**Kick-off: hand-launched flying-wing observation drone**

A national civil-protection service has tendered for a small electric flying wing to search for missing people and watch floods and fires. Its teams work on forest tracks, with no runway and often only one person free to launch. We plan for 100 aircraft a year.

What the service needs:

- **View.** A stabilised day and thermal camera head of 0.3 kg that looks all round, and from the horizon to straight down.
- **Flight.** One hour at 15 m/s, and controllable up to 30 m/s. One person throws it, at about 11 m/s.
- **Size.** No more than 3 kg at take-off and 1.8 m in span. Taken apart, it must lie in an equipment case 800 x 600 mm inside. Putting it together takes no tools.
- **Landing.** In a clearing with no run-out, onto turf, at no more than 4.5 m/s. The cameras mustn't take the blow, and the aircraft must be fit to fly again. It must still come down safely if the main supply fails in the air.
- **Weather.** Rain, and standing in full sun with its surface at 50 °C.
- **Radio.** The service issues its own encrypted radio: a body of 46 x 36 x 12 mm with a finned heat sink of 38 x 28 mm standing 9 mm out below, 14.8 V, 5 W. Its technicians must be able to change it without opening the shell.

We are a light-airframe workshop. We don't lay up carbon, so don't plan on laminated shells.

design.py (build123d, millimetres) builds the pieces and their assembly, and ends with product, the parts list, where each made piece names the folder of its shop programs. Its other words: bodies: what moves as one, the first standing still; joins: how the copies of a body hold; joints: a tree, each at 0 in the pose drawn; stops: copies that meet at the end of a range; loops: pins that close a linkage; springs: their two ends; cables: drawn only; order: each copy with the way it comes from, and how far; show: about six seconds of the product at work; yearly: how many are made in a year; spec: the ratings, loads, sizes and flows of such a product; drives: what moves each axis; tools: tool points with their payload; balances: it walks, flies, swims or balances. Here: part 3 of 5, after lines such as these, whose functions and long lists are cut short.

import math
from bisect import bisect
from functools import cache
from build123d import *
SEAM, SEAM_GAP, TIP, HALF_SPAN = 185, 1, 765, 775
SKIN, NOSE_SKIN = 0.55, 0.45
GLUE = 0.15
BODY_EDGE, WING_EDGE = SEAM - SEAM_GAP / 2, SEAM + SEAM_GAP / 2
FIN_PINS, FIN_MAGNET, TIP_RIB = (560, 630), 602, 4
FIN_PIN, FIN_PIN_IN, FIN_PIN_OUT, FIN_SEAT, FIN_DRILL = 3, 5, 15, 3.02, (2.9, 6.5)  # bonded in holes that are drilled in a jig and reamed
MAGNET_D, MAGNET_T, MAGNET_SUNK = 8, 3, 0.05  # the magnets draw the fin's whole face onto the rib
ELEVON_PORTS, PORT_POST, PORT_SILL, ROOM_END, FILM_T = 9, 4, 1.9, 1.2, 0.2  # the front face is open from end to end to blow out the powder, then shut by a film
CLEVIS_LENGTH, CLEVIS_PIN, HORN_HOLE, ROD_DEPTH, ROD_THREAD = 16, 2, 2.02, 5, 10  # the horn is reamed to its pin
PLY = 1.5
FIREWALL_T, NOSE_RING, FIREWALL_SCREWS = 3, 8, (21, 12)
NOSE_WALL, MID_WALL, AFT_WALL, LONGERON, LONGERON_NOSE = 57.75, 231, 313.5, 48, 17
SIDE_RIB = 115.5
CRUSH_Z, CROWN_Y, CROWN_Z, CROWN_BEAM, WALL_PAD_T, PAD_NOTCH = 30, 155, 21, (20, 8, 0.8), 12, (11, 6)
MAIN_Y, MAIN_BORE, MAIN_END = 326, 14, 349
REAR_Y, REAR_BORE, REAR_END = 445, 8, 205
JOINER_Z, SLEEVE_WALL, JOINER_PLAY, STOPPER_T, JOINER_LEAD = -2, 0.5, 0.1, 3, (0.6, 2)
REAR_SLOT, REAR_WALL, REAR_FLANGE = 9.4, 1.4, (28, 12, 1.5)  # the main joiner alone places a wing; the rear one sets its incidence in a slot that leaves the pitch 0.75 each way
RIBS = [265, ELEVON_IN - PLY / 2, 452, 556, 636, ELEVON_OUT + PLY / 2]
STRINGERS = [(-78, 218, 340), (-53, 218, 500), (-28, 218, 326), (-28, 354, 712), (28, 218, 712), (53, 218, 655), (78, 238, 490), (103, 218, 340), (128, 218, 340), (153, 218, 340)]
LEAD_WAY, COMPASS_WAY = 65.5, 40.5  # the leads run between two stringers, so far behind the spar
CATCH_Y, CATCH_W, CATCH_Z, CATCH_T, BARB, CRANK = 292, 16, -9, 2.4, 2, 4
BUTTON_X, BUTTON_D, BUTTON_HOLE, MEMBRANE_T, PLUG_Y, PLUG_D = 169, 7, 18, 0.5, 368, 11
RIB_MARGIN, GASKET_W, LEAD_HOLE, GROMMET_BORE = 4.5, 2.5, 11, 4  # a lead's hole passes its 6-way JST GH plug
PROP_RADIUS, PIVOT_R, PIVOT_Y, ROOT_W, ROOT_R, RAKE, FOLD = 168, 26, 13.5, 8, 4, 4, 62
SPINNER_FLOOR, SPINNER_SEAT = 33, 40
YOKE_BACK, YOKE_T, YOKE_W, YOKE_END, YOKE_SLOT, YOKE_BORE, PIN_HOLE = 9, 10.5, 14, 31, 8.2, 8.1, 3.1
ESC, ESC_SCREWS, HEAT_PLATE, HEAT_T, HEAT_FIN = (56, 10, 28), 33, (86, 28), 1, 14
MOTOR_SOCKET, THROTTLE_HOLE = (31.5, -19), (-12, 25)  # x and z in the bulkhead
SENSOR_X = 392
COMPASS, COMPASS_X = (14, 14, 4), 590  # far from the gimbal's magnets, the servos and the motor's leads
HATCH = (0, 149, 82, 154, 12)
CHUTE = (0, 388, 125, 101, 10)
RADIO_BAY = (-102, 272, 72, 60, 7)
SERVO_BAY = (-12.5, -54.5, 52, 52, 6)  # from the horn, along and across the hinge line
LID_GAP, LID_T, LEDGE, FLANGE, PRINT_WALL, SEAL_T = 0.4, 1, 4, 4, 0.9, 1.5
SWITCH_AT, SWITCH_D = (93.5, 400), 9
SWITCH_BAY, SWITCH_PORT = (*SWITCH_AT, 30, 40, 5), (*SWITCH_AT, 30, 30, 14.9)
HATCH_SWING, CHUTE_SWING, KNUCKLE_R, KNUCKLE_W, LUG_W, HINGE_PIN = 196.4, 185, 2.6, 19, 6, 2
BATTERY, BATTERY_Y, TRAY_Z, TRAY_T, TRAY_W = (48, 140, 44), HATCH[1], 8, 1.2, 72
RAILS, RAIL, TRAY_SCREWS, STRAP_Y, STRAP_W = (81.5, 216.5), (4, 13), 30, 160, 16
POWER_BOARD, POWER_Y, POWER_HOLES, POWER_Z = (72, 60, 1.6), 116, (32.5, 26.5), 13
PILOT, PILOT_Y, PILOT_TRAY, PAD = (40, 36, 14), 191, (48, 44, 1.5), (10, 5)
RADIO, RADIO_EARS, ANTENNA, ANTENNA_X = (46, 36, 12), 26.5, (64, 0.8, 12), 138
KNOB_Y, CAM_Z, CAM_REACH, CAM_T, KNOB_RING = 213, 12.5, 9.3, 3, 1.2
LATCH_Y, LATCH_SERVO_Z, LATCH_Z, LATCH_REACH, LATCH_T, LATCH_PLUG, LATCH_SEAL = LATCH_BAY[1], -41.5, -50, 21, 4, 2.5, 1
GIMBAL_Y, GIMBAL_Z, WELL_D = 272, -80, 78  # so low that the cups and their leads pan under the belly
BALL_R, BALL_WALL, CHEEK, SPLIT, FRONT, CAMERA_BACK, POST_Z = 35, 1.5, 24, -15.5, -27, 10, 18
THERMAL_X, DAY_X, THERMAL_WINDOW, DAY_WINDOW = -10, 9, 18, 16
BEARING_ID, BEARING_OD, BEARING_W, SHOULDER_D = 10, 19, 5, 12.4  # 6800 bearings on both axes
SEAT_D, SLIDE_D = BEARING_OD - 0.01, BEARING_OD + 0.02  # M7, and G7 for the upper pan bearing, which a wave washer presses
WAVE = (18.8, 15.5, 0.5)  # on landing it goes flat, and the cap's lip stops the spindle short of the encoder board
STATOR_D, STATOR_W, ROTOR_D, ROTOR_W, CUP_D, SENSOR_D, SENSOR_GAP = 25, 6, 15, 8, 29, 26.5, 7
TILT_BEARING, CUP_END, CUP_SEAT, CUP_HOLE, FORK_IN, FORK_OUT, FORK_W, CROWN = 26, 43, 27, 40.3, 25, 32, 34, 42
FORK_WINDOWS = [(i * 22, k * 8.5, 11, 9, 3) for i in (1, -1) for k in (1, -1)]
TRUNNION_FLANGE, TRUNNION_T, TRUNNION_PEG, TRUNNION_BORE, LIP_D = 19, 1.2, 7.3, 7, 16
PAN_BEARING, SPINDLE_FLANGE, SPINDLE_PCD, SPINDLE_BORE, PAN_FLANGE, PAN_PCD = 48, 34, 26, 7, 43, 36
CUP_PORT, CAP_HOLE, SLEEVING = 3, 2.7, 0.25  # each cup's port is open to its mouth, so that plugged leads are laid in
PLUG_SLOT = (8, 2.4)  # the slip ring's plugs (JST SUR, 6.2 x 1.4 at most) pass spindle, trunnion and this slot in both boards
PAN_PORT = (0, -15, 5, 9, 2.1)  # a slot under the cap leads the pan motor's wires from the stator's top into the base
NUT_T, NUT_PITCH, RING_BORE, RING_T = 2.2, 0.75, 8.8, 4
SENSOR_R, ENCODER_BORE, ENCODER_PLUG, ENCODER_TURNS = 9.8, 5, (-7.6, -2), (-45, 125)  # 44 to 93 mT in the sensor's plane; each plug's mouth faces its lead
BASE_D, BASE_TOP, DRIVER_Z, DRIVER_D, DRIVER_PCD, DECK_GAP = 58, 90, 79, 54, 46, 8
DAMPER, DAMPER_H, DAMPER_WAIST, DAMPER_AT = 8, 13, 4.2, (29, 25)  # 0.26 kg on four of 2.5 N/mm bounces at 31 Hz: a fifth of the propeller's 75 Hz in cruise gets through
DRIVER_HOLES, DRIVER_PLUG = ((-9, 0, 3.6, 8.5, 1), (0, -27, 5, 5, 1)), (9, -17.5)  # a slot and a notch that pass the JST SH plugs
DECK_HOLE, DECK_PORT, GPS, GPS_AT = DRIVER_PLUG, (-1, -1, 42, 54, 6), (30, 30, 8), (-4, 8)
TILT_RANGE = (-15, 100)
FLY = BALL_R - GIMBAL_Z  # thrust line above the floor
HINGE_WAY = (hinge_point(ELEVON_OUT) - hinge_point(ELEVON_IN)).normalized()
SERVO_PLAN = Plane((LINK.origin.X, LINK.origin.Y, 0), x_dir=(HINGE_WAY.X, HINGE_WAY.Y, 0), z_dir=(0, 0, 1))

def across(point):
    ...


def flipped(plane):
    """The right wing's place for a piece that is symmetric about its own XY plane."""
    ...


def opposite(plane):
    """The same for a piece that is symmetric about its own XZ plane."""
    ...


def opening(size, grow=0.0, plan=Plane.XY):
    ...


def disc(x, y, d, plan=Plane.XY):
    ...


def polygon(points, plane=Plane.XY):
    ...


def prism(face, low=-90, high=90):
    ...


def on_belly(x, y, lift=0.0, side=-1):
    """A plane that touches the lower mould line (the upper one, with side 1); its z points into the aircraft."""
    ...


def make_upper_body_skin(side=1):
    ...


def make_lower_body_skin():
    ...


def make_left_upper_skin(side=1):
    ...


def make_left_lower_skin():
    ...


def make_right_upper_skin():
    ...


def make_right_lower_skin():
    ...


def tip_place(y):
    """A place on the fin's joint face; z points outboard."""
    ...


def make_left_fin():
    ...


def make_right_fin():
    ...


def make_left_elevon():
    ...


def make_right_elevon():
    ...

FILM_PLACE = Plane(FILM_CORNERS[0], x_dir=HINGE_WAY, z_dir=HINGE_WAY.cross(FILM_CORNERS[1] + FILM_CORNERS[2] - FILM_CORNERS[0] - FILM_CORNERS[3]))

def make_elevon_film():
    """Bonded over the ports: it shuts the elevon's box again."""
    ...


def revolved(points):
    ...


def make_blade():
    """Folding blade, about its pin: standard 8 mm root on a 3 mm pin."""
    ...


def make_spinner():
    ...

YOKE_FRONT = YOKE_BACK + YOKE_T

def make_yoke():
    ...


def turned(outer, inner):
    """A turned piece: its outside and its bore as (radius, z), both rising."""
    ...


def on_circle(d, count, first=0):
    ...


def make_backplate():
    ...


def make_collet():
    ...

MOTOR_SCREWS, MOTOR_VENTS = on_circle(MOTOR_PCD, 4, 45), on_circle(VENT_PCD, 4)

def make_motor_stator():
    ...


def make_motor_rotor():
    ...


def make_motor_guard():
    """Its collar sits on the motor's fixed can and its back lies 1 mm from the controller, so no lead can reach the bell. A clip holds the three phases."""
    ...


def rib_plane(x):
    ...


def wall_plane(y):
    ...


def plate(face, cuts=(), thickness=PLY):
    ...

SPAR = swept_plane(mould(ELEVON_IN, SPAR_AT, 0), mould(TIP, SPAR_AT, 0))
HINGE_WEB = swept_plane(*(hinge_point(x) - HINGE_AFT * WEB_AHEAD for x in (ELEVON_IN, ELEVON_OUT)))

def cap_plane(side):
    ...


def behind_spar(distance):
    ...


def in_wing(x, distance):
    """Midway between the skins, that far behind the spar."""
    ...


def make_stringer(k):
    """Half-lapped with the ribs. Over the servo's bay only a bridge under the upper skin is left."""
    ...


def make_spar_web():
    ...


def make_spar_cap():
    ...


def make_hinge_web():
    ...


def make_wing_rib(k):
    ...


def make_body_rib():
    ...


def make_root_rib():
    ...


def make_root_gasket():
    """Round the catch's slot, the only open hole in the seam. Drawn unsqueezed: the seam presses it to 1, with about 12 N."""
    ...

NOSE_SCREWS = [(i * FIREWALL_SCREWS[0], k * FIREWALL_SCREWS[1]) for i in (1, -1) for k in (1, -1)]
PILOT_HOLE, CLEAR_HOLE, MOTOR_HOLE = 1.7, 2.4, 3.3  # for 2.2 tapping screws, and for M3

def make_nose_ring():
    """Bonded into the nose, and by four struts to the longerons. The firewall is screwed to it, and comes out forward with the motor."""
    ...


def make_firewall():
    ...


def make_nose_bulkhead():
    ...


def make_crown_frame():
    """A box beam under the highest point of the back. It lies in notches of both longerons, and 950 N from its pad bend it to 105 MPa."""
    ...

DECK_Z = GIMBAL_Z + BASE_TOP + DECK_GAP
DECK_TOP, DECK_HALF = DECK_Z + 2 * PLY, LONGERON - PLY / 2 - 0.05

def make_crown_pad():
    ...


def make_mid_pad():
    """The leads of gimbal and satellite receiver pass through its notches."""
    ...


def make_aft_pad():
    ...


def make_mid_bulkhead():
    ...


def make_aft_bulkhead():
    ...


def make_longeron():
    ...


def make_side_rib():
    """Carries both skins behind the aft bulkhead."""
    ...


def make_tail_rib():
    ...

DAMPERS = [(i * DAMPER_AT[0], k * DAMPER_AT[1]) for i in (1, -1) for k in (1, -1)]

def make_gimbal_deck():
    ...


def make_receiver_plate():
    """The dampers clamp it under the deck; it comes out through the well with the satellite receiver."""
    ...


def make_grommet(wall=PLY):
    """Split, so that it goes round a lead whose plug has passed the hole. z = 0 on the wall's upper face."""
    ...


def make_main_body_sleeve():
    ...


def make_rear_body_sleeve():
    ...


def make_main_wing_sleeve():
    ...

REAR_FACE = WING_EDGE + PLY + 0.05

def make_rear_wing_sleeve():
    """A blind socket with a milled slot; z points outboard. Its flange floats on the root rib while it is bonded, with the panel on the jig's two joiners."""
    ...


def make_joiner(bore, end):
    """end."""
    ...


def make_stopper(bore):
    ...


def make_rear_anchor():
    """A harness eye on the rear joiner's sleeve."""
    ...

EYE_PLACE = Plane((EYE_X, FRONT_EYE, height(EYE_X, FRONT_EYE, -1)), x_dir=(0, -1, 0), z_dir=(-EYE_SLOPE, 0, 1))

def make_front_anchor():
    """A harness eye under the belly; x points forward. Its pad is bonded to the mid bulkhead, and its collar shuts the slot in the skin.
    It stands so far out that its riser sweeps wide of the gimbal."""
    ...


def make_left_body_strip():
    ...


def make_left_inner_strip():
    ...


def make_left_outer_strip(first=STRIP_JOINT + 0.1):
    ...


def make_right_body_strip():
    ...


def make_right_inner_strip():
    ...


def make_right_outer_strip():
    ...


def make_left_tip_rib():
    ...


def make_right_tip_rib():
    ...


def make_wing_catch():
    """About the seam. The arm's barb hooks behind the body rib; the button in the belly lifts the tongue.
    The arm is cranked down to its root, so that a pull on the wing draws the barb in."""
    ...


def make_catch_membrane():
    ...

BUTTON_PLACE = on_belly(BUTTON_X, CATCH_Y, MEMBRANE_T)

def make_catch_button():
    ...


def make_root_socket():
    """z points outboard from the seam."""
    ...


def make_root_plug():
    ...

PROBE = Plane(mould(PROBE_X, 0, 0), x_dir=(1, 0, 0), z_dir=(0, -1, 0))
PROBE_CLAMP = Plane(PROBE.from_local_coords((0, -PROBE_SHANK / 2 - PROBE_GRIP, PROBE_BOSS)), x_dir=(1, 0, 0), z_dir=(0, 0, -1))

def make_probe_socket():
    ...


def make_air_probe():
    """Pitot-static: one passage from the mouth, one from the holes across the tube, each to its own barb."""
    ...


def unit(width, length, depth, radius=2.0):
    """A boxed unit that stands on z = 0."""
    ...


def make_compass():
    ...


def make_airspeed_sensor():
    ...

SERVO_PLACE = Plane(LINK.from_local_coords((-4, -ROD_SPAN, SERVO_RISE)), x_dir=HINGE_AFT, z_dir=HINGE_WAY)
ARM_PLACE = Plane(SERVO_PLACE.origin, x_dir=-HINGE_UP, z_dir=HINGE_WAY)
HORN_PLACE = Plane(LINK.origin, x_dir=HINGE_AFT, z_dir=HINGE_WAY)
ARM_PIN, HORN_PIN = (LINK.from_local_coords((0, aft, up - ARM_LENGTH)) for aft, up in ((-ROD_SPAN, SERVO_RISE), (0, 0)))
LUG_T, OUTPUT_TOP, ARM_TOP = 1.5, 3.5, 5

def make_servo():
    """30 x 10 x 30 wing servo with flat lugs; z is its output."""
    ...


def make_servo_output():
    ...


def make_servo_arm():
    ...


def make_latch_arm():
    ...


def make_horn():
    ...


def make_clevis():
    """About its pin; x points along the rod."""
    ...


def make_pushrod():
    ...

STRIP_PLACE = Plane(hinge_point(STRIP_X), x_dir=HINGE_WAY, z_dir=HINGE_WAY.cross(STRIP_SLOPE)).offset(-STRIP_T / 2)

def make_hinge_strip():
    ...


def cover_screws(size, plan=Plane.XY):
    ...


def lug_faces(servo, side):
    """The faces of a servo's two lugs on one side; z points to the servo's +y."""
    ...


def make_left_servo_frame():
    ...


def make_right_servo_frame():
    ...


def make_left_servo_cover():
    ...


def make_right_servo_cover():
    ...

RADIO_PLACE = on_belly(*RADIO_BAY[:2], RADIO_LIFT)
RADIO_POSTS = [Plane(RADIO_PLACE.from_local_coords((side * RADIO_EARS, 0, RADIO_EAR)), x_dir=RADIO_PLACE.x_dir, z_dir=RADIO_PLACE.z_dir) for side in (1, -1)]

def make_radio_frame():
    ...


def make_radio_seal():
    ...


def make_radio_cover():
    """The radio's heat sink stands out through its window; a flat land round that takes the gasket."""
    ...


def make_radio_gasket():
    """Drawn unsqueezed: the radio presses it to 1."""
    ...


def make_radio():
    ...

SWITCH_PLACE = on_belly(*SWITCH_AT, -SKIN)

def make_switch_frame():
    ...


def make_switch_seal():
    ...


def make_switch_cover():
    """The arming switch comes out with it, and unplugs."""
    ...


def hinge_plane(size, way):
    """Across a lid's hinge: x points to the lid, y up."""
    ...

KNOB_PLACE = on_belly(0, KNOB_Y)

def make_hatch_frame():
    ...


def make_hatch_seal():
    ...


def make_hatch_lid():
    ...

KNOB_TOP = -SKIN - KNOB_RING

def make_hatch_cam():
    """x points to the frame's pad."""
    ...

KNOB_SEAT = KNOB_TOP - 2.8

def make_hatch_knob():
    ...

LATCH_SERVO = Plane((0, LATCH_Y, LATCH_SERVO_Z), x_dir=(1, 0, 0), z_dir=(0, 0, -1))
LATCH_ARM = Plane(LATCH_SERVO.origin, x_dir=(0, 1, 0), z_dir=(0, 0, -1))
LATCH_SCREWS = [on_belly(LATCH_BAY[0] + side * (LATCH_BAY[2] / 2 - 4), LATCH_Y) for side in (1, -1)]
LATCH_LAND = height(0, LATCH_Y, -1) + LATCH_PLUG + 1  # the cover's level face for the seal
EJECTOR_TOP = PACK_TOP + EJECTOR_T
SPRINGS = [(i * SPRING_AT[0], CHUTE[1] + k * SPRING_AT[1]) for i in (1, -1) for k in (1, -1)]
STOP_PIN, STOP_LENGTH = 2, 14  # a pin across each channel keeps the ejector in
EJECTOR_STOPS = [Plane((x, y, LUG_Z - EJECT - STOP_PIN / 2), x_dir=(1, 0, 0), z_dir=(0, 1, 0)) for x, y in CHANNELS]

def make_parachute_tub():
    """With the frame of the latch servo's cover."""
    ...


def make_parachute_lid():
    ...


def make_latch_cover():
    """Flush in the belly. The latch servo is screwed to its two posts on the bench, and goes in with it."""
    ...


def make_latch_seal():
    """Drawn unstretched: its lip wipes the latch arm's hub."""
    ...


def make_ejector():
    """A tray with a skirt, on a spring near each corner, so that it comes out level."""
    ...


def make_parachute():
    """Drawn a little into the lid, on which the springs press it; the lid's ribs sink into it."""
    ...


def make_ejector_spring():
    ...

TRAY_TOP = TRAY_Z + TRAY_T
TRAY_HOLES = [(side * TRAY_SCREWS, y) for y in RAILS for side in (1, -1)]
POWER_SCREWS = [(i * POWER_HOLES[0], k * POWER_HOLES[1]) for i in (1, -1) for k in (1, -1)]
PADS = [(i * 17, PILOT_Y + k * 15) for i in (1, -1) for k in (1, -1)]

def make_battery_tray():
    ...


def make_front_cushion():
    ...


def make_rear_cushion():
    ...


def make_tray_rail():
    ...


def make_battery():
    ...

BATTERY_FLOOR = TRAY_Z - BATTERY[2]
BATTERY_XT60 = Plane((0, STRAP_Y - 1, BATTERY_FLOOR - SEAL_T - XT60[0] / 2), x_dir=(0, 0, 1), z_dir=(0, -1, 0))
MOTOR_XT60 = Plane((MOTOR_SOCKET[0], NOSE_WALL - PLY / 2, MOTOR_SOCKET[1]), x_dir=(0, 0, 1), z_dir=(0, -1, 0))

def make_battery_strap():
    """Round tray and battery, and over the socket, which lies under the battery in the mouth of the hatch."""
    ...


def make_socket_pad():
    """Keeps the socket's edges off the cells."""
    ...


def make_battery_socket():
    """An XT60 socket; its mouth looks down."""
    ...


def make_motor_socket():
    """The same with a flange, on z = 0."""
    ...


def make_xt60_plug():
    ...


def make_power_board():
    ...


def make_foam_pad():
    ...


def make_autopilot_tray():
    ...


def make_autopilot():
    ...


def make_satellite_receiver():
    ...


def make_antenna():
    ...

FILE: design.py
def make_arming_switch():
    """z = 0 on the skin's outer face, pointing inward. Its button lies 2 mm down in a guard, so only a fingertip works it."""
    return revolved([(0, -2.2), (3, -2.2), (3.4, -1.6), (5.6, -1.6), (5.8, -4.2), (6.8, -4.2), (7.4, 0), (SWITCH_D / 2, 0), (SWITCH_D / 2, 15), (0, 15)])


HEAT_PLACE = wall_plane(NOSE_WALL - PLY / 2)
HEAT_HOLES = [(ESC_SCREWS, 0, 3.2), (-ESC_SCREWS, 0, 3.2)]


def make_heat_plate():
    """z points forward; both ends are folded up into the cooling air."""
    width, depth = HEAT_PLATE
    with BuildPart() as heat:
        with BuildSketch(Plane.XZ):
            with Locations((0, HEAT_FIN)):
                RectangleRounded(width, 2 * HEAT_FIN, 2 * HEAT_T)
                RectangleRounded(width - 2 * HEAT_T, 2 * (HEAT_FIN - HEAT_T), HEAT_T, mode=Mode.SUBTRACT)
            Rectangle(width + 2, 2 * HEAT_FIN, mode=Mode.INTERSECT)
        extrude(amount=depth / 2, both=True)
        for x, y, d in HEAT_HOLES:
            with Locations((x, y)):
                Cylinder(d / 2, 4 * HEAT_T, mode=Mode.SUBTRACT)
    return heat.part


def make_motor_controller():
    with BuildPart() as controller:
        add(unit(ESC[0], ESC[2], ESC[1]))
        with BuildSketch():
            SlotCenterToCenter(2 * ESC_SCREWS, 8)
            with Locations((ESC_SCREWS, 0), (-ESC_SCREWS, 0)):
                Circle(1.6, mode=Mode.SUBTRACT)
        extrude(amount=LUG_T)
    return controller.part


# ======================================================================== gimbal: about the ball's middle, looking toward -y
CHEEK_IN = CHEEK - BALL_WALL
POSTS = [Plane((0, CAMERA_BACK, side * POST_Z), x_dir=(1, 0, 0), z_dir=(0, 1, 0)) for side in (1, -1)]
CAMERA_PLATE_T, CAMERA_SCREWS = 1.5, 7
WINDOWS = [(THERMAL_X, THERMAL_WINDOW), (DAY_X, DAY_WINDOW)]
STOP_R = 21.3
STOP_MEETS = math.degrees(math.acos((FORK_W / 2 + 1.5) / STOP_R))


def tilt_stop(angle):
    """A lug on the cheek that meets the fork's arm two degrees past the range."""
    return Rot(angle, 0, 0) * Location((CHEEK + 1.5, STOP_R, 0), (0, 90, 0))


def ball(radius, cheek, front=-BALL_R - 1):
    with BuildPart() as piece:
        Sphere(radius, rotation=(0, 90, 0))
        with Locations((0, front + 50, 0)):
            Box(2 * cheek, 100, 100, mode=Mode.INTERSECT)
    return piece.part


def make_head_shell():
    with BuildPart() as room:
        add(ball(BALL_R - BALL_WALL, CHEEK_IN))
        with Locations(*(post.offset(CAMERA_PLATE_T).location for post in POSTS)):
            Cylinder(3.7, 30, align=(Align.CENTER, Align.CENTER, Align.MIN), mode=Mode.SUBTRACT)
    with BuildPart() as shell:
        add(ball(BALL_R, CHEEK, SPLIT + 0.1))
        Cylinder(SHOULDER_D / 2, 2 * TILT_BEARING, rotation=(0, 90, 0))
        add(room.part, mode=Mode.SUBTRACT)
        Cylinder(BEARING_ID / 2 + 0.06, 2 * BALL_R, rotation=(0, 90, 0), mode=Mode.SUBTRACT)
        with Locations(*((side * CHEEK_IN, 0, TRUNNION_PEG) for side in (1, -1))):  # pegs that key the trunnions
            Cylinder(1.85 / 2, 2 * TRUNNION_T, rotation=(0, 90, 0))
        with Locations(tilt_stop(STOP_MEETS - TILT_RANGE[1] - 2)):
            Cylinder(1.5, 5)
        with Locations(*(post.offset(CAMERA_PLATE_T + 1.5).location for post in POSTS)):
            Cylinder(2.5, 30, align=(Align.CENTER, Align.CENTER, Align.MIN), mode=Mode.SUBTRACT)
            Cylinder(CLEAR_HOLE / 2, 6, mode=Mode.SUBTRACT)
    return shell.part


def make_head_face():
    lip = math.sqrt((BALL_R - BALL_WALL) ** 2 - SPLIT ** 2) - 0.2
    with BuildPart() as face:
        add(ball(BALL_R, CHEEK, FRONT))
        split(bisect_by=wall_plane(SPLIT))
        add(ball(BALL_R - BALL_WALL, CHEEK_IN - 1.2, FRONT + 2), mode=Mode.SUBTRACT)
        with BuildSketch(wall_plane(SPLIT + 2)):  # spigot into the shell
            Circle(lip)
            Rectangle(2 * (CHEEK_IN - 0.2), 2 * BALL_R, mode=Mode.INTERSECT)
            offset(amount=-1.1, mode=Mode.SUBTRACT, kind=Kind.INTERSECTION)
        extrude(amount=4)
        with Locations(*(post.location for post in POSTS)):
            Cylinder(3, CAMERA_BACK - FRONT - 1, align=(Align.CENTER, Align.CENTER, Align.MAX))
            Cylinder(PILOT_HOLE / 2, 2 * 8.5, mode=Mode.SUBTRACT)
        with Locations(tilt_stop(180 - STOP_MEETS - TILT_RANGE[0] + 2)):
            Cylinder(1.5, 5)
        for x, d in WINDOWS:
            with Locations(Location((x, FRONT, 0), (90, 0, 0))):
                Cylinder(d / 2 + 0.1, 2, mode=Mode.SUBTRACT)
                Cylinder(d / 2 - 1.5, 6, mode=Mode.SUBTRACT)
    return face.part


def make_window(d):
    return plate(disc(0, 0, d), thickness=1)


def camera(width, high, body, lens):
    """z points forward from its back."""
    length = CAMERA_BACK - FRONT - 2.5
    with BuildPart() as piece:
        add(unit(width, high, body, 1.5))
        with Locations((0, 0, length / 2)):
            Cylinder(lens / 2, length)
        with Locations((0, 0, length)):
            Cylinder(lens / 2 - 1.5, 1.6, mode=Mode.SUBTRACT)
        with Locations((0, CAMERA_SCREWS), (0, -CAMERA_SCREWS)):
            Cylinder(1, 2 * 4.5, mode=Mode.SUBTRACT)
    return piece.part


def make_thermal_camera():
    return camera(21, 21, 16, 17)


def make_day_camera():
    return camera(16, 20, 26, 14)


def make_camera_plate():
    corners = [(19, -11), (19, 11), (3, POST_Z + 4), (-3, POST_Z + 4), (-20, 11), (-20, -11), (-3, -POST_Z - 4), (3, -POST_Z - 4)]
    face = polygon(corners)
    holes = [disc(0, side * POST_Z, CLEAR_HOLE) for side in (1, -1)] + [disc(x, side * CAMERA_SCREWS, 2.2) for x, _ in WINDOWS for side in (1, -1)]
    return plate(face.fillet_2d(3, face.vertices()), holes, CAMERA_PLATE_T)


SPINDLE_SCREWS = on_circle(SPINDLE_PCD, 4, 45)
PAN_SCREWS = on_circle(PAN_PCD, 4, 45)
DRIVER_BOSSES = on_circle(DRIVER_PCD, 3, 90)
PILOT_D, GROOVE = 12, 3


def fork_outline(inset):
    with BuildSketch(Plane.XZ) as sketch:
        with Locations((0, (CROWN - inset - 30) / 2)):
            Rectangle(2 * (FORK_OUT - inset), CROWN - inset + 30)
        fillet(sketch.vertices().group_by(Axis.Y)[-1], 17 - inset)
    return sketch.sketch


def make_fork():
    with BuildPart() as groove:  # the leads lie in it, from the spindle down to both cups
        with Locations((0, 0, CROWN + CUP_D / 2 + 2)):
            Box(100, 2.8, 2 * CROWN)
        extrude(fork_outline(GROOVE), amount=5, both=True, mode=Mode.SUBTRACT)
    with BuildPart() as fork:
        extrude(fork_outline(0), amount=FORK_W, both=True)
        with BuildSketch(Plane.YZ):
            SlotCenterPoint((0, CROWN), (0, 0), FORK_W)
        extrude(amount=50, both=True, mode=Mode.INTERSECT)
        fillet(fork.edges().filter_by(lambda e: abs(e.center().Y) > FORK_W / 2 - 0.1 and e.center().Z > 1 or e.center().Z < -1), 2)
        add(ball(BALL_R + 1, FORK_IN, -BALL_R - 2), mode=Mode.SUBTRACT)
        Cylinder(CUP_SEAT / 2 + 0.08, 100, rotation=(0, 90, 0), mode=Mode.SUBTRACT)
        add(groove.part, mode=Mode.SUBTRACT)
        add([prism(opening(size), CUP_D / 2 + 4, CROWN + 1) for size in FORK_WINDOWS], mode=Mode.SUBTRACT)
        with Locations((0, 0, -FORK_W / 2)):  # the head's bosses come in this way
            Box(2 * TILT_BEARING + 0.6, SHOULDER_D + 0.6, FORK_W / 2, mode=Mode.SUBTRACT)
        with Locations((0, 0, CROWN)):
            Cylinder(PILOT_D / 2 + 0.1, 2 * (GROOVE + 1), mode=Mode.SUBTRACT)
            with Locations(*SPINDLE_SCREWS):
                Cylinder(PILOT_HOLE / 2, 2 * 5.5, mode=Mode.SUBTRACT)
    return fork.part


def shaft_end(bearing_top):
    """Beyond the last bearing: the thread for the nut, and the magnet's seat."""
    r, top = BEARING_ID / 2, bearing_top + NUT_T + 0.2
    return [(r, top - 0.6), (RING_BORE / 2, top), (RING_BORE / 2, top + RING_T)]


TILT_TOP = TILT_BEARING + BEARING_W
TRUNNION_BACK = CHEEK_IN - TRUNNION_T
TRUNNION_HEAD = [(TRUNNION_FLANGE / 2, TRUNNION_BACK), (TRUNNION_FLANGE / 2, CHEEK_IN), (BEARING_ID / 2, CHEEK_IN)]
MOTOR_TRUNNION = [*TRUNNION_HEAD, (BEARING_ID / 2, TILT_TOP + ROTOR_W - 0.5), (BEARING_ID / 2 - 0.5, TILT_TOP + ROTOR_W)]
SENSOR_TRUNNION = [*TRUNNION_HEAD, *shaft_end(TILT_TOP)]
PAN_TOP = PAN_BEARING + 2 * BEARING_W + ROTOR_W
PAN_JOINT = PAN_TOP - BEARING_W
SPINDLE = [(PILOT_D / 2 - 0.3, CROWN - 1), (PILOT_D / 2, CROWN - 0.7), (PILOT_D / 2, CROWN), (SPINDLE_FLANGE / 2, CROWN), (SPINDLE_FLANGE / 2, CROWN + 2), (SHOULDER_D / 2, CROWN + 2),
           (SHOULDER_D / 2, PAN_BEARING), (BEARING_ID / 2, PAN_BEARING), *shaft_end(PAN_TOP)]


def seat(bottom):
    """A bore that holds a bearing against a lip, and a stator beyond it."""
    top = bottom + BEARING_W + 1
    return [(LIP_D / 2, bottom - 1), (LIP_D / 2, bottom), (SEAT_D / 2, bottom), (SEAT_D / 2, top - 0.4), (SEAT_D / 2 + 0.4, top), (STATOR_D / 2, top)]


TILT_CUP = ([(CUP_SEAT / 2 - 0.4, FORK_IN), (CUP_SEAT / 2, FORK_IN + 0.4), (CUP_SEAT / 2, FORK_OUT), (CUP_D / 2, FORK_OUT), (CUP_D / 2, CUP_END)],
            [*seat(TILT_BEARING), (STATOR_D / 2, TILT_TOP + SENSOR_GAP), (SENSOR_D / 2, TILT_TOP + SENSOR_GAP), (SENSOR_D / 2, CUP_END)])
PAN_HOUSING = ([(11.5, PAN_BEARING - 1), (11.5, PAN_BEARING + 3), (CUP_D / 2, PAN_BEARING + 4.5), (CUP_D / 2, PAN_JOINT - 4), (PAN_FLANGE / 2, PAN_JOINT - 4), (PAN_FLANGE / 2, PAN_JOINT)],
               [*seat(PAN_BEARING), (STATOR_D / 2, PAN_JOINT - 0.4), (STATOR_D / 2 + 0.4, PAN_JOINT)])
CAP_FLANGE, CAP_TOP, CAP_LIP = PAN_JOINT + 2, PAN_TOP + SENSOR_GAP + 2, PAN_TOP + WAVE[2]
PAN_CAP = ([(STATOR_D / 2 - 0.32, PAN_JOINT - 1), (STATOR_D / 2 - 0.02, PAN_JOINT - 0.7), (STATOR_D / 2 - 0.02, PAN_JOINT), (PAN_FLANGE / 2, PAN_JOINT), (PAN_FLANGE / 2, CAP_FLANGE),
            (CUP_D / 2, CAP_FLANGE), (CUP_D / 2, CAP_TOP)],
           [(SLIDE_D / 2 + 0.4, PAN_JOINT - 1), (SLIDE_D / 2, PAN_JOINT - 0.6), (SLIDE_D / 2, CAP_LIP), (LIP_D / 2, CAP_LIP), (LIP_D / 2, CAP_LIP + 1.5), (STATOR_D / 2, CAP_LIP + 1.5),
            (STATOR_D / 2, PAN_TOP + SENSOR_GAP), (SENSOR_D / 2, PAN_TOP + SENSOR_GAP), (SENSOR_D / 2, CAP_TOP)])
PAN_PORT_TOP = CAP_FLANGE + 0.2

def through(outer, bore):
    return [(bore / 2, outer[0][1]), (bore / 2, outer[-1][1])]


def holed(piece, d, places):
    with BuildPart() as part:
        add(piece)
        with Locations(*places):
            Cylinder(d / 2, 200, mode=Mode.SUBTRACT)
    return part.part


def ported(piece, z, d):
    """With a notch for leads through the wall on +x, open to the mouth."""
    with BuildPart() as part:
        add(piece)
        with Locations((CUP_D / 2 - 1, 0, z)):
            Cylinder(d / 2, 5, rotation=(0, 90, 0), mode=Mode.SUBTRACT)
            Box(5, d, 2 * d, align=(Align.CENTER, Align.CENTER, Align.MIN), mode=Mode.SUBTRACT)
    return part.part


def make_motor_trunnion():
    return holed(turned(MOTOR_TRUNNION, through(MOTOR_TRUNNION, TRUNNION_BORE)), 2, [(TRUNNION_PEG, 0)])


def make_sensor_trunnion():
    return holed(turned(SENSOR_TRUNNION, through(SENSOR_TRUNNION, TRUNNION_BORE)), 2, [(TRUNNION_PEG, 0)])


def make_pan_spindle():
    return holed(turned(SPINDLE, through(SPINDLE, SPINDLE_BORE)), CLEAR_HOLE, SPINDLE_SCREWS)


def make_tilt_cup():
    return ported(turned(*TILT_CUP), CUP_HOLE, CUP_PORT)


def make_pan_housing():
    return holed(turned(*PAN_HOUSING), 2.5, PAN_SCREWS)


def make_pan_cap():
    with BuildPart() as cap:
        add(holed(turned(*PAN_CAP), CAP_HOLE, PAN_SCREWS))
        add(prism(opening(PAN_PORT), PAN_JOINT - 2, PAN_PORT_TOP), mode=Mode.SUBTRACT)
    return cap.part


def make_cup_lid():
    with BuildPart() as cover:
        add(revolved([(0, CUP_END + 0.3), (SENSOR_D / 2 - 1.2, CUP_END + 0.3), (SENSOR_D / 2 - 1.2, CUP_END - 1), (SENSOR_D / 2 - 0.08, CUP_END - 1), (SENSOR_D / 2 - 0.08, CUP_END),
                      (CUP_D / 2, CUP_END), (CUP_D / 2, CUP_END + 0.6), (CUP_D / 2 - 0.8, CUP_END + 1.4), (0, CUP_END + 1.4)]))
        with Locations((SENSOR_D / 2, 0, CUP_END)):  # a tongue shuts the cup's notch behind the leads
            Box(2, CUP_PORT - 0.4, 1, align=(Align.CENTER, Align.CENTER, Align.MAX))
    return cover.part


def ring(outer, bore, high):
    return turned([(outer / 2, 0), (outer / 2, high)], [(bore / 2, 0), (bore / 2, high)])


def lead_sleeve(port):
    """Lines a port in an aluminium wall; it is slit, and goes round the leads."""
    return ring(port - 0.05, port - 2 * SLEEVING, 2.4)


def make_gimbal_stator():
    with BuildPart() as stator:
        add(ring(STATOR_D - 0.04, ROTOR_D + 0.5, STATOR_W))
        with PolarLocations(ROTOR_D / 2 + 1.2, 12, 15):  # slots
            Box(3, 0.8, 3 * STATOR_W, mode=Mode.SUBTRACT)
    return stator.part


def make_gimbal_rotor():
    hub, r, step = SHOULDER_D / 2, ROTOR_D / 2, (ROTOR_W - STATOR_W) / 2
    return turned([(hub, 0), (hub, step), (r, step), (r, ROTOR_W - step), (hub, ROTOR_W - step), (hub, ROTOR_W)], [(BEARING_ID / 2 + 0.02, 0), (BEARING_ID / 2 + 0.02, ROTOR_W)])


def raceway(play):
    land, middle, half = 12.9 / 2 + play, BEARING_W / 2, 1 - play
    return [(land, 0), (land, middle - half), (land - 0.6, middle - half), (land - 0.6, middle + half), (land, middle + half), (land, BEARING_W)]


def make_inner_ring():
    return turned(raceway(0), [(BEARING_ID / 2, 0), (BEARING_ID / 2, BEARING_W)])


def make_outer_ring():
    return turned([(BEARING_OD / 2, 0), (BEARING_OD / 2, BEARING_W)], raceway(0.03))


def make_ring_magnet():
    return ring(14, RING_BORE + 0.06, RING_T)


def make_encoder_board():
    with BuildPart() as board:
        with BuildSketch():
            Circle((SENSOR_D - 0.2) / 2)
            Circle(ENCODER_BORE / 2, mode=Mode.SUBTRACT)
            with Locations(((PLUG_SLOT[0] - ENCODER_BORE) / 2 + 0.1, 0)):
                SlotOverall(*PLUG_SLOT, mode=Mode.SUBTRACT)
        extrude(amount=1)
    return board.part


def make_slip_ring_rotor():
    return turned([(SPINDLE_BORE / 2 - 0.04, 0), (SPINDLE_BORE / 2 - 0.04, 14)], [(0, 0), (0, 9), (2.03, 9), (2.03, 14)])


SLIP_RING_Z = PAN_TOP - 10


def make_slip_ring_stator():
    return revolved([(0, 9.05), (2, 9.05), (2, DRIVER_Z + 2.5 - SLIP_RING_Z), (0, DRIVER_Z + 2.5 - SLIP_RING_Z)])


BASE_FLOOR, EAR_TOP = CAP_FLANGE + 1.5, BASE_TOP + DECK_GAP - DAMPER_H


def make_gimbal_base():
    with BuildPart() as base:
        add(turned([(BASE_D / 2 - 1.5, CAP_FLANGE), (BASE_D / 2, BASE_FLOOR), (BASE_D / 2, BASE_TOP)],
                   [(CUP_D / 2 + 0.15, CAP_FLANGE), (CUP_D / 2 + 0.15, BASE_FLOOR), (BASE_D / 2 - 1.2, BASE_FLOOR), (BASE_D / 2 - 1.2, BASE_TOP)]))
        with BuildSketch(Plane.XY.offset(EAR_TOP)):  # ears for the dampers
            for x, y in DAMPERS:
                SlotCenterPoint((0.85 * x, 0.85 * y), (x, y), 10)
            with Locations(*DAMPERS):
                Circle(1.7, mode=Mode.SUBTRACT)
            Circle(BASE_D / 2 - 0.6, mode=Mode.SUBTRACT)
        extrude(amount=-2.5)
        with Locations(*((x, y, BASE_FLOOR) for x, y in DRIVER_BOSSES)):
            Cylinder(2.6, DRIVER_Z - BASE_FLOOR, align=(Align.CENTER, Align.CENTER, Align.MIN))
        with Locations(*((x, y, DRIVER_Z) for x, y in DRIVER_BOSSES)):
            Cylinder(PILOT_HOLE / 2, 2 * 7, mode=Mode.SUBTRACT)
        with Locations(*((x, y, CAP_FLANGE) for x, y in PAN_SCREWS)):
            Cylinder(2.8 / 2, 5, mode=Mode.SUBTRACT)
        add(prism(opening(PAN_PORT), CAP_FLANGE - 1, BASE_FLOOR + 1), mode=Mode.SUBTRACT)
    return base.part


def make_base_lid():
    """Shuts the base against rain, which the well catches when the aircraft lies on its back."""
    spigot = BASE_D / 2 - 1.2 - 0.1
    with BuildPart() as cover:
        add(revolved([(0, BASE_TOP), (spigot - 1, BASE_TOP), (spigot - 1, BASE_TOP - 2), (spigot - 0.3, BASE_TOP - 2), (spigot, BASE_TOP - 1.5), (spigot, BASE_TOP), (BASE_D / 2, BASE_TOP),
                      (BASE_D / 2, BASE_TOP + LID_T), (0, BASE_TOP + LID_T)]))
        add(prism(disc(*DRIVER_PLUG, LEAD_HOLE), BASE_TOP - 1, BASE_TOP + 2), mode=Mode.SUBTRACT)
    return cover.part


def make_gimbal_board():
    with BuildPart() as board:
        with BuildSketch():
            Circle(DRIVER_D / 2)
            Circle(4.1 / 2, mode=Mode.SUBTRACT)
            SlotOverall(*PLUG_SLOT, mode=Mode.SUBTRACT)
            with Locations(*DRIVER_BOSSES):
                Circle(CLEAR_HOLE / 2, mode=Mode.SUBTRACT)
            add([opening(size) for size in DRIVER_HOLES], mode=Mode.SUBTRACT)
        extrude(amount=1.6)
    return board.part


def make_damper():
    """Waisted silicone bobbin between two metal caps, with an M3 stud above and an M3 thread below."""
    r, waist, low, high = DAMPER / 2, DAMPER_WAIST / 2, 5, DAMPER_H - 1.5
    return revolved([(1.5, 0), (r, 0), (r, low), (waist, low + 1), (waist, high - 1), (r, high), (r, DAMPER_H), (1.5, DAMPER_H), (1.5, DAMPER_H + 6), (0, DAMPER_H + 6), (0, 4.5), (1.5, 4.5)])


# ======================================================================== standard parts
def make_screw(d, length, head, high, socket):
    """Socket or pan head screw: the origin is under its head."""
    with BuildPart() as screw:
        add(revolved([(0, -length), (0.38 * d, -length), (d / 2, 0.12 * d - length), (d / 2, 0), (head / 2, 0), (head / 2, high * (0.9 if high >= d else 0.3)),
                      (head * (0.45 if high >= d else 0.28), high), (0, high)]))
        with BuildSketch(Plane.XY.offset(high)):
            RegularPolygon(socket / 2, 6, major_radius=False)
        extrude(amount=-0.55 * high, mode=Mode.SUBTRACT)
    return screw.part


def make_tapping_screw(length, d=2.2):
    with BuildPart() as screw:
        add(revolved([(0, -length), (0.2, -length), (d / 2, 0.8 * d - length), (d / 2, 0), (2.1, 0), (2.1, 1.05), (1.4, 1.8), (0, 1.8)]))
        with BuildSketch(Plane.XY.offset(1.8)):
            Rectangle(2, 0.5)
            Rectangle(0.5, 2)
        extrude(amount=-0.9, mode=Mode.SUBTRACT)
    return screw.part


def make_nut(d, flats, high, collar=0.0):
    with BuildPart() as nut:
        with BuildSketch():
            RegularPolygon(flats / 2, 6, major_radius=False)
        extrude(amount=high)
        add(revolved([(0, 0), (flats / 2, 0), (flats * 0.6, flats * 0.06), (flats * 0.6, high - flats * 0.06), (flats / 2, high), (0, high)]), mode=Mode.INTERSECT)
        if collar:
            add(revolved([(0, high), (flats * 0.47, high), (flats * 0.4, high + collar), (0, high + collar)]))
        Cylinder(d / 2, 30, mode=Mode.SUBTRACT)
    return nut.part


def make_pin(d, length):
    return revolved([(0, 0), (0.4 * d, 0), (d / 2, 0.1 * d), (d / 2, length - 0.1 * d), (0.4 * d, length), (0, length)])


def make_magnet():
    r = MAGNET_D / 2
    return revolved([(0, 0), (r - 0.15, 0), (r, 0.2), (r, MAGNET_T - 0.2), (r - 0.15, MAGNET_T), (0, MAGNET_T)])


def make_o_ring():
    with BuildPart() as o_ring:
        Torus(3.75, 0.75)
    return o_ring.part


# ======================================================================== places
def pair(plane, other=opposite):
    """A place in the left wing, then the same in the right."""
    return [AIRFRAME * plane.location, AIRFRAME * other(plane).location]


def ribs_at(x):
    return [AIRFRAME * rib_plane(side * x).location for side in SIDES]


SIDES, OVER = (1, -1), Rot(180, 0, 0)
AIRFRAME = Pos(0, 0, FLY)
NOSE, GIMBAL = AIRFRAME * Rot(90, 0, 0), AIRFRAME * Pos(0, GIMBAL_Y, GIMBAL_Z)
MOTOR_SIDE, SENSOR_SIDE = (GIMBAL * Plane((0, 0, 0), x_dir=(0, 0, 1), z_dir=(side, 0, 0)).location for side in SIDES)
PIVOTS = [NOSE * Rot(0, 0, angle) * Pos(PIVOT_R, 0, PIVOT_Y) for angle in (0, 180)]
CLEVISES = [Plane(a, x_dir=b - a, z_dir=HINGE_WAY) for a, b in ((ARM_PIN, HORN_PIN), (HORN_PIN, ARM_PIN))]
ROD_PLACE = Plane((ARM_PIN + HORN_PIN) / 2, x_dir=HORN_PIN - ARM_PIN, z_dir=HINGE_WAY)
OVER_SERVO, COMPASS_AT = across(in_wing(SENSOR_X, LEAD_WAY)), across(in_wing(COMPASS_X, COMPASS_WAY))
SENSOR_SEAT = on_belly(OVER_SERVO.X, OVER_SERVO.Y, 0.05, 1)  # under the upper skin, reached through the right servo's bay
SENSOR_PLACE = Plane(SENSOR_SEAT.origin, x_dir=across(SPAR.x_dir).project_to_plane(Plane((0, 0, 0), z_dir=SENSOR_SEAT.z_dir)), z_dir=SENSOR_SEAT.z_dir)
COMPASS_PLACE = on_belly(COMPASS_AT.X, COMPASS_AT.Y, 0.05)
ANTENNAS = [Plane((-ANTENNA_X, MID_WALL + PLY / 2, 1), x_dir=(1, 0, 0), z_dir=(0, 1, 0)), Plane((-LONGERON - PLY / 2, GIMBAL_Y + 4, 18), x_dir=(0, -1, 0), z_dir=(-1, 0, 0))]
KNOB = AIRFRAME * KNOB_PLACE.location * Rot(0, 0, 90)
ROOTS = [AIRFRAME * Plane((side * SEAM, PLUG_Y, 0), x_dir=(0, 0, 1), z_dir=(side, 0, 0)).location for side in SIDES]
OUTPUTS = [*pair(ARM_PLACE), AIRFRAME * LATCH_ARM.location]
LIDS = [(HATCH, 1), (CHUTE, -1)]
BOARD_TOP, PILOT_Z, WASHER_T = POWER_Z + POWER_BOARD[2], TRAY_TOP + PAD[1] + PILOT_TRAY[2], 1.6

if __name__ == "__main__":
    screw, long_screw = make_tapping_screw(6.5), make_tapping_screw(9.5)
    m2_screw, m3_nut, lock_nut = make_screw(2, 5, 3.8, 2, 1.5), make_nut(3, 5.5, 2.4), make_nut(3, 5.5, 2.4, 1.6)
    pivot_screw = make_screw(3, 20, 5.5, 3, 2.5)
    assembly = Compound(children=[
        AIRFRAME * make_lower_body_skin(),  # Lower body skin-1
        AIRFRAME * make_upper_body_skin(),  # Upper body skin-1
        AIRFRAME * make_left_body_strip(),  # Left body strip-1
        AIRFRAME * make_right_body_strip(),  # Right body strip-1
        AIRFRAME * make_nose_ring(),  # Nose ring-1
        AIRFRAME * wall_plane(FIREWALL_T / 2).location * make_firewall(),  # Firewall-1
        *[NOSE * Pos(x, y) * long_screw for x, y in NOSE_SCREWS],  # Firewall screw
        AIRFRAME * wall_plane(NOSE_WALL).location * make_nose_bulkhead(),  # Nose bulkhead-1
        AIRFRAME * wall_plane(MID_WALL).location * make_mid_bulkhead(),  # Mid bulkhead-1
        AIRFRAME * wall_plane(AFT_WALL).location * make_aft_bulkhead(),  # Aft bulkhead-1
        *[place * make_longeron() for place in ribs_at(LONGERON)],  # Longeron
        AIRFRAME * Pos(0, CROWN_Y, CROWN_Z + CROWN_BEAM[1] / 2) * make_crown_frame(),  # Crown frame-1
        AIRFRAME * wall_plane(CROWN_Y).location * make_crown_pad(),  # Crown pad-1
        AIRFRAME * wall_plane(MID_WALL).location * make_mid_pad(),  # Mid pad-1
        AIRFRAME * wall_plane(AFT_WALL).location * make_aft_pad(),  # Aft pad-1
        *[place * make_side_rib() for place in ribs_at(SIDE_RIB)],  # Side rib
        AIRFRAME * rib_plane(0).location * make_tail_rib(),  # Tail rib-1
        AIRFRAME * Pos(0, GIMBAL_Y, DECK_Z + 1.5 * PLY) * make_gimbal_deck(),  # Gimbal deck-1
        AIRFRAME * Pos(0, GIMBAL_Y, DECK_Z + PLY / 2) * make_receiver_plate(),  # Receiver plate-1
        AIRFRAME * Pos(DECK_HOLE[0], GIMBAL_Y + DECK_HOLE[1], DECK_Z + PLY) * make_grommet(),  # Deck grommet-1
        AIRFRAME * HEAT_PLACE.location * Pos(*THROTTLE_HOLE) * make_grommet(),  # Lead grommet-1
        *[place * make_body_rib() for place in ribs_at(BODY_EDGE - PLY / 2)],  # Body rib
        AIRFRAME * Pos(0, MAIN_Y, JOINER_Z) * make_main_body_sleeve(),  # Main body sleeve-1
        AIRFRAME * Pos(0, REAR_Y, JOINER_Z) * make_rear_body_sleeve(),  # Rear body sleeve-1
        AIRFRAME * Pos(0, MAIN_Y, JOINER_Z) * make_joiner(MAIN_BORE, MAIN_END - STOPPER_T),  # Main joiner-1
        AIRFRAME * Pos(0, REAR_Y, JOINER_Z) * make_joiner(REAR_BORE, REAR_END - REAR_WALL),  # Rear joiner-1
        *[place * make_front_anchor() for place in pair(EYE_PLACE)],  # Front anchor
        AIRFRAME * rib_plane(0).location * Pos(REAR_Y, JOINER_Z) * make_rear_anchor(),  # Rear anchor-1
        *[place * make_catch_membrane() for place in pair(BUTTON_PLACE.offset(-MEMBRANE_T / 2))],  # Catch membrane
        *[place * make_catch_button() for place in pair(BUTTON_PLACE)],  # Catch button
        *[place * make_root_socket() for place in ROOTS],  # Root socket

        AIRFRAME * make_left_lower_skin(),  # Left lower skin-1
        AIRFRAME * make_left_upper_skin(),  # Left upper skin-1
        AIRFRAME * make_right_lower_skin(),  # Right lower skin-1
        AIRFRAME * make_right_upper_skin(),  # Right upper skin-1
        *[place * make_root_rib() for place in ribs_at(WING_EDGE + PLY / 2)],  # Root rib
        *[place * make_root_gasket() for place in ribs_at(WING_EDGE - SEAL_T / 2)],  # Root gasket
        *[place * make_root_plug() for place in ROOTS],  # Root plug
        *[AIRFRAME * Rot(0, 0, 90 - 90 * side) * Pos(SEAM, side * CATCH_Y) * make_wing_catch() for side in SIDES],  # Wing catch
        *[place * make_wing_rib(0) for place in ribs_at(RIBS[0])],  # Wing rib A
        *[place * make_wing_rib(1) for place in ribs_at(RIBS[1])],  # Wing rib B
        *[place * make_wing_rib(2) for place in ribs_at(RIBS[2])],  # Wing rib C
        *[place * make_wing_rib(3) for place in ribs_at(RIBS[3])],  # Wing rib D
        *[place * make_wing_rib(4) for place in ribs_at(RIBS[4])],  # Wing rib E
        *[place * make_wing_rib(5) for place in ribs_at(RIBS[5])],  # Wing rib F
        *[place * make_stringer(0) for place in pair(behind_spar(STRINGERS[0][0]), flipped)],  # Stringer A
        *[place * make_stringer(1) for place in pair(behind_spar(STRINGERS[1][0]), flipped)],  # Stringer B
        *[place * make_stringer(2) for place in pair(behind_spar(STRINGERS[2][0]), flipped)],  # Stringer C
        *[place * make_stringer(3) for place in pair(behind_spar(STRINGERS[3][0]), flipped)],  # Stringer D
        *[place * make_stringer(4) for place in pair(behind_spar(STRINGERS[4][0]), flipped)],  # Stringer E
        *[place * make_stringer(5) for place in pair(behind_spar(STRINGERS[5][0]), flipped)],  # Stringer F
        *[place * make_stringer(6) for place in pair(behind_spar(STRINGERS[6][0]), flipped)],  # Stringer G
        *[place * make_stringer(7) for place in pair(behind_spar(STRINGERS[7][0]), flipped)],  # Stringer H
        *[place * make_stringer(8) for place in pair(behind_spar(STRINGERS[8][0]), flipped)],  # Stringer I
        *[place * make_stringer(9) for place in pair(behind_spar(STRINGERS[9][0]), flipped)],  # Stringer J
        *[place * make_spar_web() for place in pair(SPAR, flipped)],  # Spar web
        *[place * make_spar_cap() for place in pair(cap_plane(-1)) + pair(cap_plane(1))],  # Spar cap
        *[place * make_hinge_web() for place in pair(HINGE_WEB, flipped)],  # Hinge web
        *[AIRFRAME * Pos(side * (WING_EDGE + MAIN_END) / 2, MAIN_Y, JOINER_Z) * make_main_wing_sleeve() for side in SIDES],  # Main wing sleeve
        *[place * make_rear_wing_sleeve() for place in pair(Plane((REAR_FACE, REAR_Y, JOINER_Z), x_dir=(0, 1, 0), z_dir=(1, 0, 0)))],  # Rear wing sleeve
        *[place * Pos(MAIN_Y, JOINER_Z) * make_stopper(MAIN_BORE) for place in ribs_at(MAIN_END - STOPPER_T / 2)],  # Main stopper
        AIRFRAME * make_left_inner_strip(),  # Left inner strip-1
        AIRFRAME * make_left_outer_strip(),  # Left outer strip-1
        AIRFRAME * make_right_inner_strip(),  # Right inner strip-1
        AIRFRAME * make_right_outer_strip(),  # Right outer strip-1
        AIRFRAME * make_left_tip_rib(),  # Left tip rib-1
        AIRFRAME * make_right_tip_rib(),  # Right tip rib-1
        AIRFRAME * make_left_fin(),  # Left fin-1
        AIRFRAME * make_right_fin(),  # Right fin-1
        *[place * make_pin(FIN_PIN, FIN_PIN_IN + FIN_PIN_OUT) for y in FIN_PINS for place in pair(tip_place(y).offset(-FIN_PIN_OUT))],  # Fin pin
        *[place * make_magnet() for z in (-MAGNET_T - MAGNET_SUNK, MAGNET_SUNK) for place in pair(tip_place(FIN_MAGNET).offset(z))],  # Fin magnet
        AIRFRAME * make_probe_socket(),  # Probe socket-1
        AIRFRAME * opposite(PROBE).location * make_air_probe(),  # Air probe-1
        AIRFRAME * opposite(PROBE_CLAMP).location * screw,  # Probe screw-1
        AIRFRAME * SENSOR_PLACE.location * make_airspeed_sensor(),  # Airspeed sensor-1
        AIRFRAME * COMPASS_PLACE.location * make_compass(),  # Compass-1

        AIRFRAME * make_left_elevon(),  # Left elevon-1
        AIRFRAME * make_right_elevon(),  # Right elevon-1
        *[place * make_elevon_film() for place in pair(FILM_PLACE.offset(FILM_T / 2 + GLUE), flipped)],  # Elevon film
        *[place * make_hinge_strip() for place in pair(STRIP_PLACE)],  # Hinge strip
        *[place * make_horn() for place in pair(HORN_PLACE, flipped)],  # Horn
        AIRFRAME * make_left_servo_frame(),  # Left servo frame-1
        AIRFRAME * make_right_servo_frame(),  # Right servo frame-1
        AIRFRAME * make_left_servo_cover(),  # Left servo cover-1
        AIRFRAME * make_right_servo_cover(),  # Right servo cover-1
        *[place * make_servo() for place in [*pair(SERVO_PLACE), AIRFRAME * LATCH_SERVO.location]],  # Servo
        *[place * make_servo_output() for place in OUTPUTS],  # Servo output
        *[place * make_servo_arm() for place in OUTPUTS[:2]],  # Servo arm
        *[place * Pos(0, 0, ARM_TOP) * m2_screw for place in OUTPUTS],  # Arm screw
        *[place * screw for face in lug_faces(SERVO_PLACE, 1) for place in pair(face)],  # Servo screw
        *[place * Pos(0, 0, -SKIN) * OVER * screw for face in cover_screws(SERVO_BAY, SERVO_PLAN) for place in pair(face)],  # Servo cover screw
        *[place * make_pushrod() for place in pair(ROD_PLACE)],  # Pushrod
        *[place * make_clevis() for end in CLEVISES for place in pair(end)],  # Clevis
        *[place * Location((CLEVIS_LENGTH, 0, 0), (0, 90, 0)) * make_nut(2, 4, 1.6) for end in CLEVISES for place in pair(end)],  # Clevis nut
        *[place * make_pin(CLEVIS_PIN, 5) for end in CLEVISES for place in pair(end.offset(-2.5))],  # Clevis pin

        NOSE * make_motor_stator(),  # Motor stator-1
        NOSE * make_motor_rotor(),  # Motor rotor-1
        NOSE * make_motor_guard(),  # Motor guard-1
        *[NOSE * Pos(x, y) * make_screw(3, 8, 5.7, 1.65, 2) for x, y in MOTOR_SCREWS],  # Motor screw
        NOSE * make_collet(),  # Collet-1
        NOSE * make_backplate(),  # Backplate-1
        NOSE * make_yoke(),  # Yoke-1
        NOSE * Pos(0, 0, YOKE_FRONT) * ring(16, 8.4, WASHER_T),  # Collet washer-1
        NOSE * Pos(0, 0, YOKE_FRONT + WASHER_T) * make_nut(8, 13, 6.8),  # Collet nut-1
        NOSE * make_spinner(),  # Spinner-1
        NOSE * Pos(0, 0, SPINNER_SEAT) * pivot_screw,  # Spinner screw-1
        *[place * make_blade() for place in PIVOTS],  # Blade
        *[place * Rot(-90, 0, 0) * Pos(0, 0, YOKE_W / 2) * pivot_screw for place in PIVOTS],  # Pivot screw
        *[place * Rot(90, 0, 0) * Pos(0, 0, YOKE_W / 2) * lock_nut for place in PIVOTS],  # Pivot nut
        AIRFRAME * HEAT_PLACE.location * make_heat_plate(),  # Heat plate-1
        AIRFRAME * HEAT_PLACE.offset(HEAT_T).location * make_motor_controller(),  # Motor controller-1
        *[AIRFRAME * HEAT_PLACE.location * Pos(side * ESC_SCREWS, 0, HEAT_T + LUG_T) * make_screw(3, 10, 5.5, 3, 2.5) for side in SIDES],  # Controller screw
        *[AIRFRAME * HEAT_PLACE.location * Pos(side * ESC_SCREWS, 0, -PLY) * OVER * lock_nut for side in SIDES],  # Controller nut

        *[AIRFRAME * Pos(0, y, TRAY_TOP) * make_tray_rail() for y in RAILS],  # Tray rail
        AIRFRAME * make_battery_tray(),  # Battery tray-1
        *[AIRFRAME * Pos(x, y, TRAY_Z) * OVER * screw for x, y in TRAY_HOLES],  # Tray screw
        AIRFRAME * Pos(0, BATTERY_Y, TRAY_Z - BATTERY[2] / 2) * make_battery(),  # Battery-1
        AIRFRAME * rib_plane(0).location * make_front_cushion(),  # Front cushion-1
        AIRFRAME * rib_plane(0).location * make_rear_cushion(),  # Rear cushion-1
        AIRFRAME * wall_plane(STRAP_Y).location * make_battery_strap(),  # Battery strap-1
        AIRFRAME * Pos(0, STRAP_Y + 0.5, BATTERY_FLOOR - SEAL_T / 2) * make_socket_pad(),  # Socket pad-1
        AIRFRAME * BATTERY_XT60.location * make_battery_socket(),  # Battery socket-1
        AIRFRAME * BATTERY_XT60.location * make_xt60_plug(),  # Battery plug-1
        AIRFRAME * MOTOR_XT60.location * make_motor_socket(),  # Motor socket-1
        AIRFRAME * MOTOR_XT60.location * make_xt60_plug(),  # Motor plug-1
        AIRFRAME * Pos(0, POWER_Y, POWER_Z) * make_power_board(),  # Power board-1
        *[AIRFRAME * Pos(x, POWER_Y + y, BOARD_TOP) * screw for x, y in POWER_SCREWS],  # Power board screw
        *[AIRFRAME * Pos(x, y, TRAY_TOP + PAD[1] / 2) * make_foam_pad() for x, y in PADS],  # Foam pad
        AIRFRAME * Pos(0, PILOT_Y, PILOT_Z - PILOT_TRAY[2] / 2) * make_autopilot_tray(),  # Autopilot tray-1
        AIRFRAME * Pos(0, PILOT_Y, PILOT_Z) * make_autopilot(),  # Autopilot-1
        AIRFRAME * Pos(GPS_AT[0], GIMBAL_Y + GPS_AT[1], DECK_Z + PLY) * make_satellite_receiver(),  # Satellite receiver-1
        *[AIRFRAME * place.location * make_antenna() for place in ANTENNAS],  # Antenna

        AIRFRAME * SWITCH_PLACE.location * make_arming_switch(),  # Arming switch-1
        AIRFRAME * SWITCH_PLACE.offset(LID_T + 0.03).location * make_nut(SWITCH_D, 13, NUT_T),  # Switch nut-1
        AIRFRAME * make_switch_frame(),  # Switch frame-1
        AIRFRAME * make_switch_seal(),  # Switch seal-1
        AIRFRAME * make_switch_cover(),  # Switch cover-1
        *[AIRFRAME * face.offset(-SKIN).location * OVER * screw for face in cover_screws(SWITCH_BAY)],  # Switch cover screw
        AIRFRAME * make_radio_frame(),  # Radio frame-1
        AIRFRAME * make_radio_seal(),  # Radio seal-1
        AIRFRAME * make_radio_cover(),  # Radio cover-1
        AIRFRAME * RADIO_PLACE.location * make_radio(),  # Radio-1
        AIRFRAME * RADIO_PLACE.offset(SEAL_T / 2 - 1).location * make_radio_gasket(),  # Radio gasket-1
        *[AIRFRAME * post.offset(LUG_T).location * screw for post in RADIO_POSTS],  # Radio screw
        *[AIRFRAME * face.offset(-SKIN).location * OVER * screw for face in cover_screws(RADIO_BAY)],  # Radio cover screw

        AIRFRAME * make_hatch_frame(),  # Hatch frame-1
        AIRFRAME * make_hatch_seal(),  # Hatch seal-1
        AIRFRAME * make_hatch_lid(),  # Hatch lid-1
        KNOB * make_hatch_cam(),  # Hatch cam-1
        KNOB * Pos(0, 0, KNOB_TOP + KNOB_RING / 2) * make_o_ring(),  # Knob seal-1
        KNOB * make_hatch_knob(),  # Hatch knob-1
        KNOB * Pos(0, 0, KNOB_SEAT) * OVER * screw,  # Knob screw-1
        *[AIRFRAME * hinge_plane(*lid_at).offset(-16).location * make_pin(HINGE_PIN, 32) for lid_at in LIDS],  # Lid pin
        AIRFRAME * make_parachute_tub(),  # Parachute tub-1
        *[AIRFRAME * Pos(x, y, EJECTOR_TOP) * make_ejector_spring() for x, y in SPRINGS],  # Ejector spring
        AIRFRAME * make_ejector(),  # Ejector-1
        *[AIRFRAME * stop.offset(-STOP_LENGTH / 2).location * make_pin(STOP_PIN, STOP_LENGTH) for stop in EJECTOR_STOPS],  # Ejector stop pin
        AIRFRAME * make_parachute(),  # Parachute-1
        AIRFRAME * make_parachute_lid(),  # Parachute lid-1
        OUTPUTS[2] * make_latch_arm(),  # Latch arm-1
        AIRFRAME * Pos(0, LATCH_Y, LATCH_LAND + LATCH_SEAL / 2) * make_latch_seal(),  # Latch seal-1
        AIRFRAME * make_latch_cover(),  # Latch cover-1
        *[AIRFRAME * face.location * screw for face in lug_faces(LATCH_SERVO, 1)],  # Latch servo screw
        *[AIRFRAME * face.offset(-SKIN).location * OVER * screw for face in LATCH_SCREWS],  # Latch cover screw

        *[GIMBAL * Pos(x, y, EAR_TOP) * make_damper() for x, y in DAMPERS],  # Damper
        *[GIMBAL * Pos(x, y, DECK_TOP - GIMBAL_Z) * m3_nut for x, y in DAMPERS],  # Damper nut
        *[GIMBAL * Pos(x, y, EAR_TOP - 2.5) * OVER * make_screw(3, 6, 5.7, 1.65, 2) for x, y in DAMPERS],  # Damper screw
        GIMBAL * make_gimbal_base(),  # Gimbal base-1
        GIMBAL * Pos(0, 0, DRIVER_Z) * make_gimbal_board(),  # Gimbal board-1
        *[GIMBAL * Pos(x, y, DRIVER_Z + 1.6) * screw for x, y in DRIVER_BOSSES],  # Gimbal board screw
        GIMBAL * make_base_lid(),  # Base lid-1
        GIMBAL * Pos(*DRIVER_PLUG, BASE_TOP + LID_T) * make_grommet(),  # Lead grommet-2
        GIMBAL * make_pan_housing(),  # Pan housing-1
        GIMBAL * Pos(0, 0, PAN_TOP) * ring(*WAVE),  # Wave washer-1
        GIMBAL * make_pan_cap(),  # Pan cap-1
        *[GIMBAL * Pos(x, y, BASE_FLOOR) * make_screw(2.5, 8, 4.5, 2.5, 2) for x, y in PAN_SCREWS],  # Pan screw
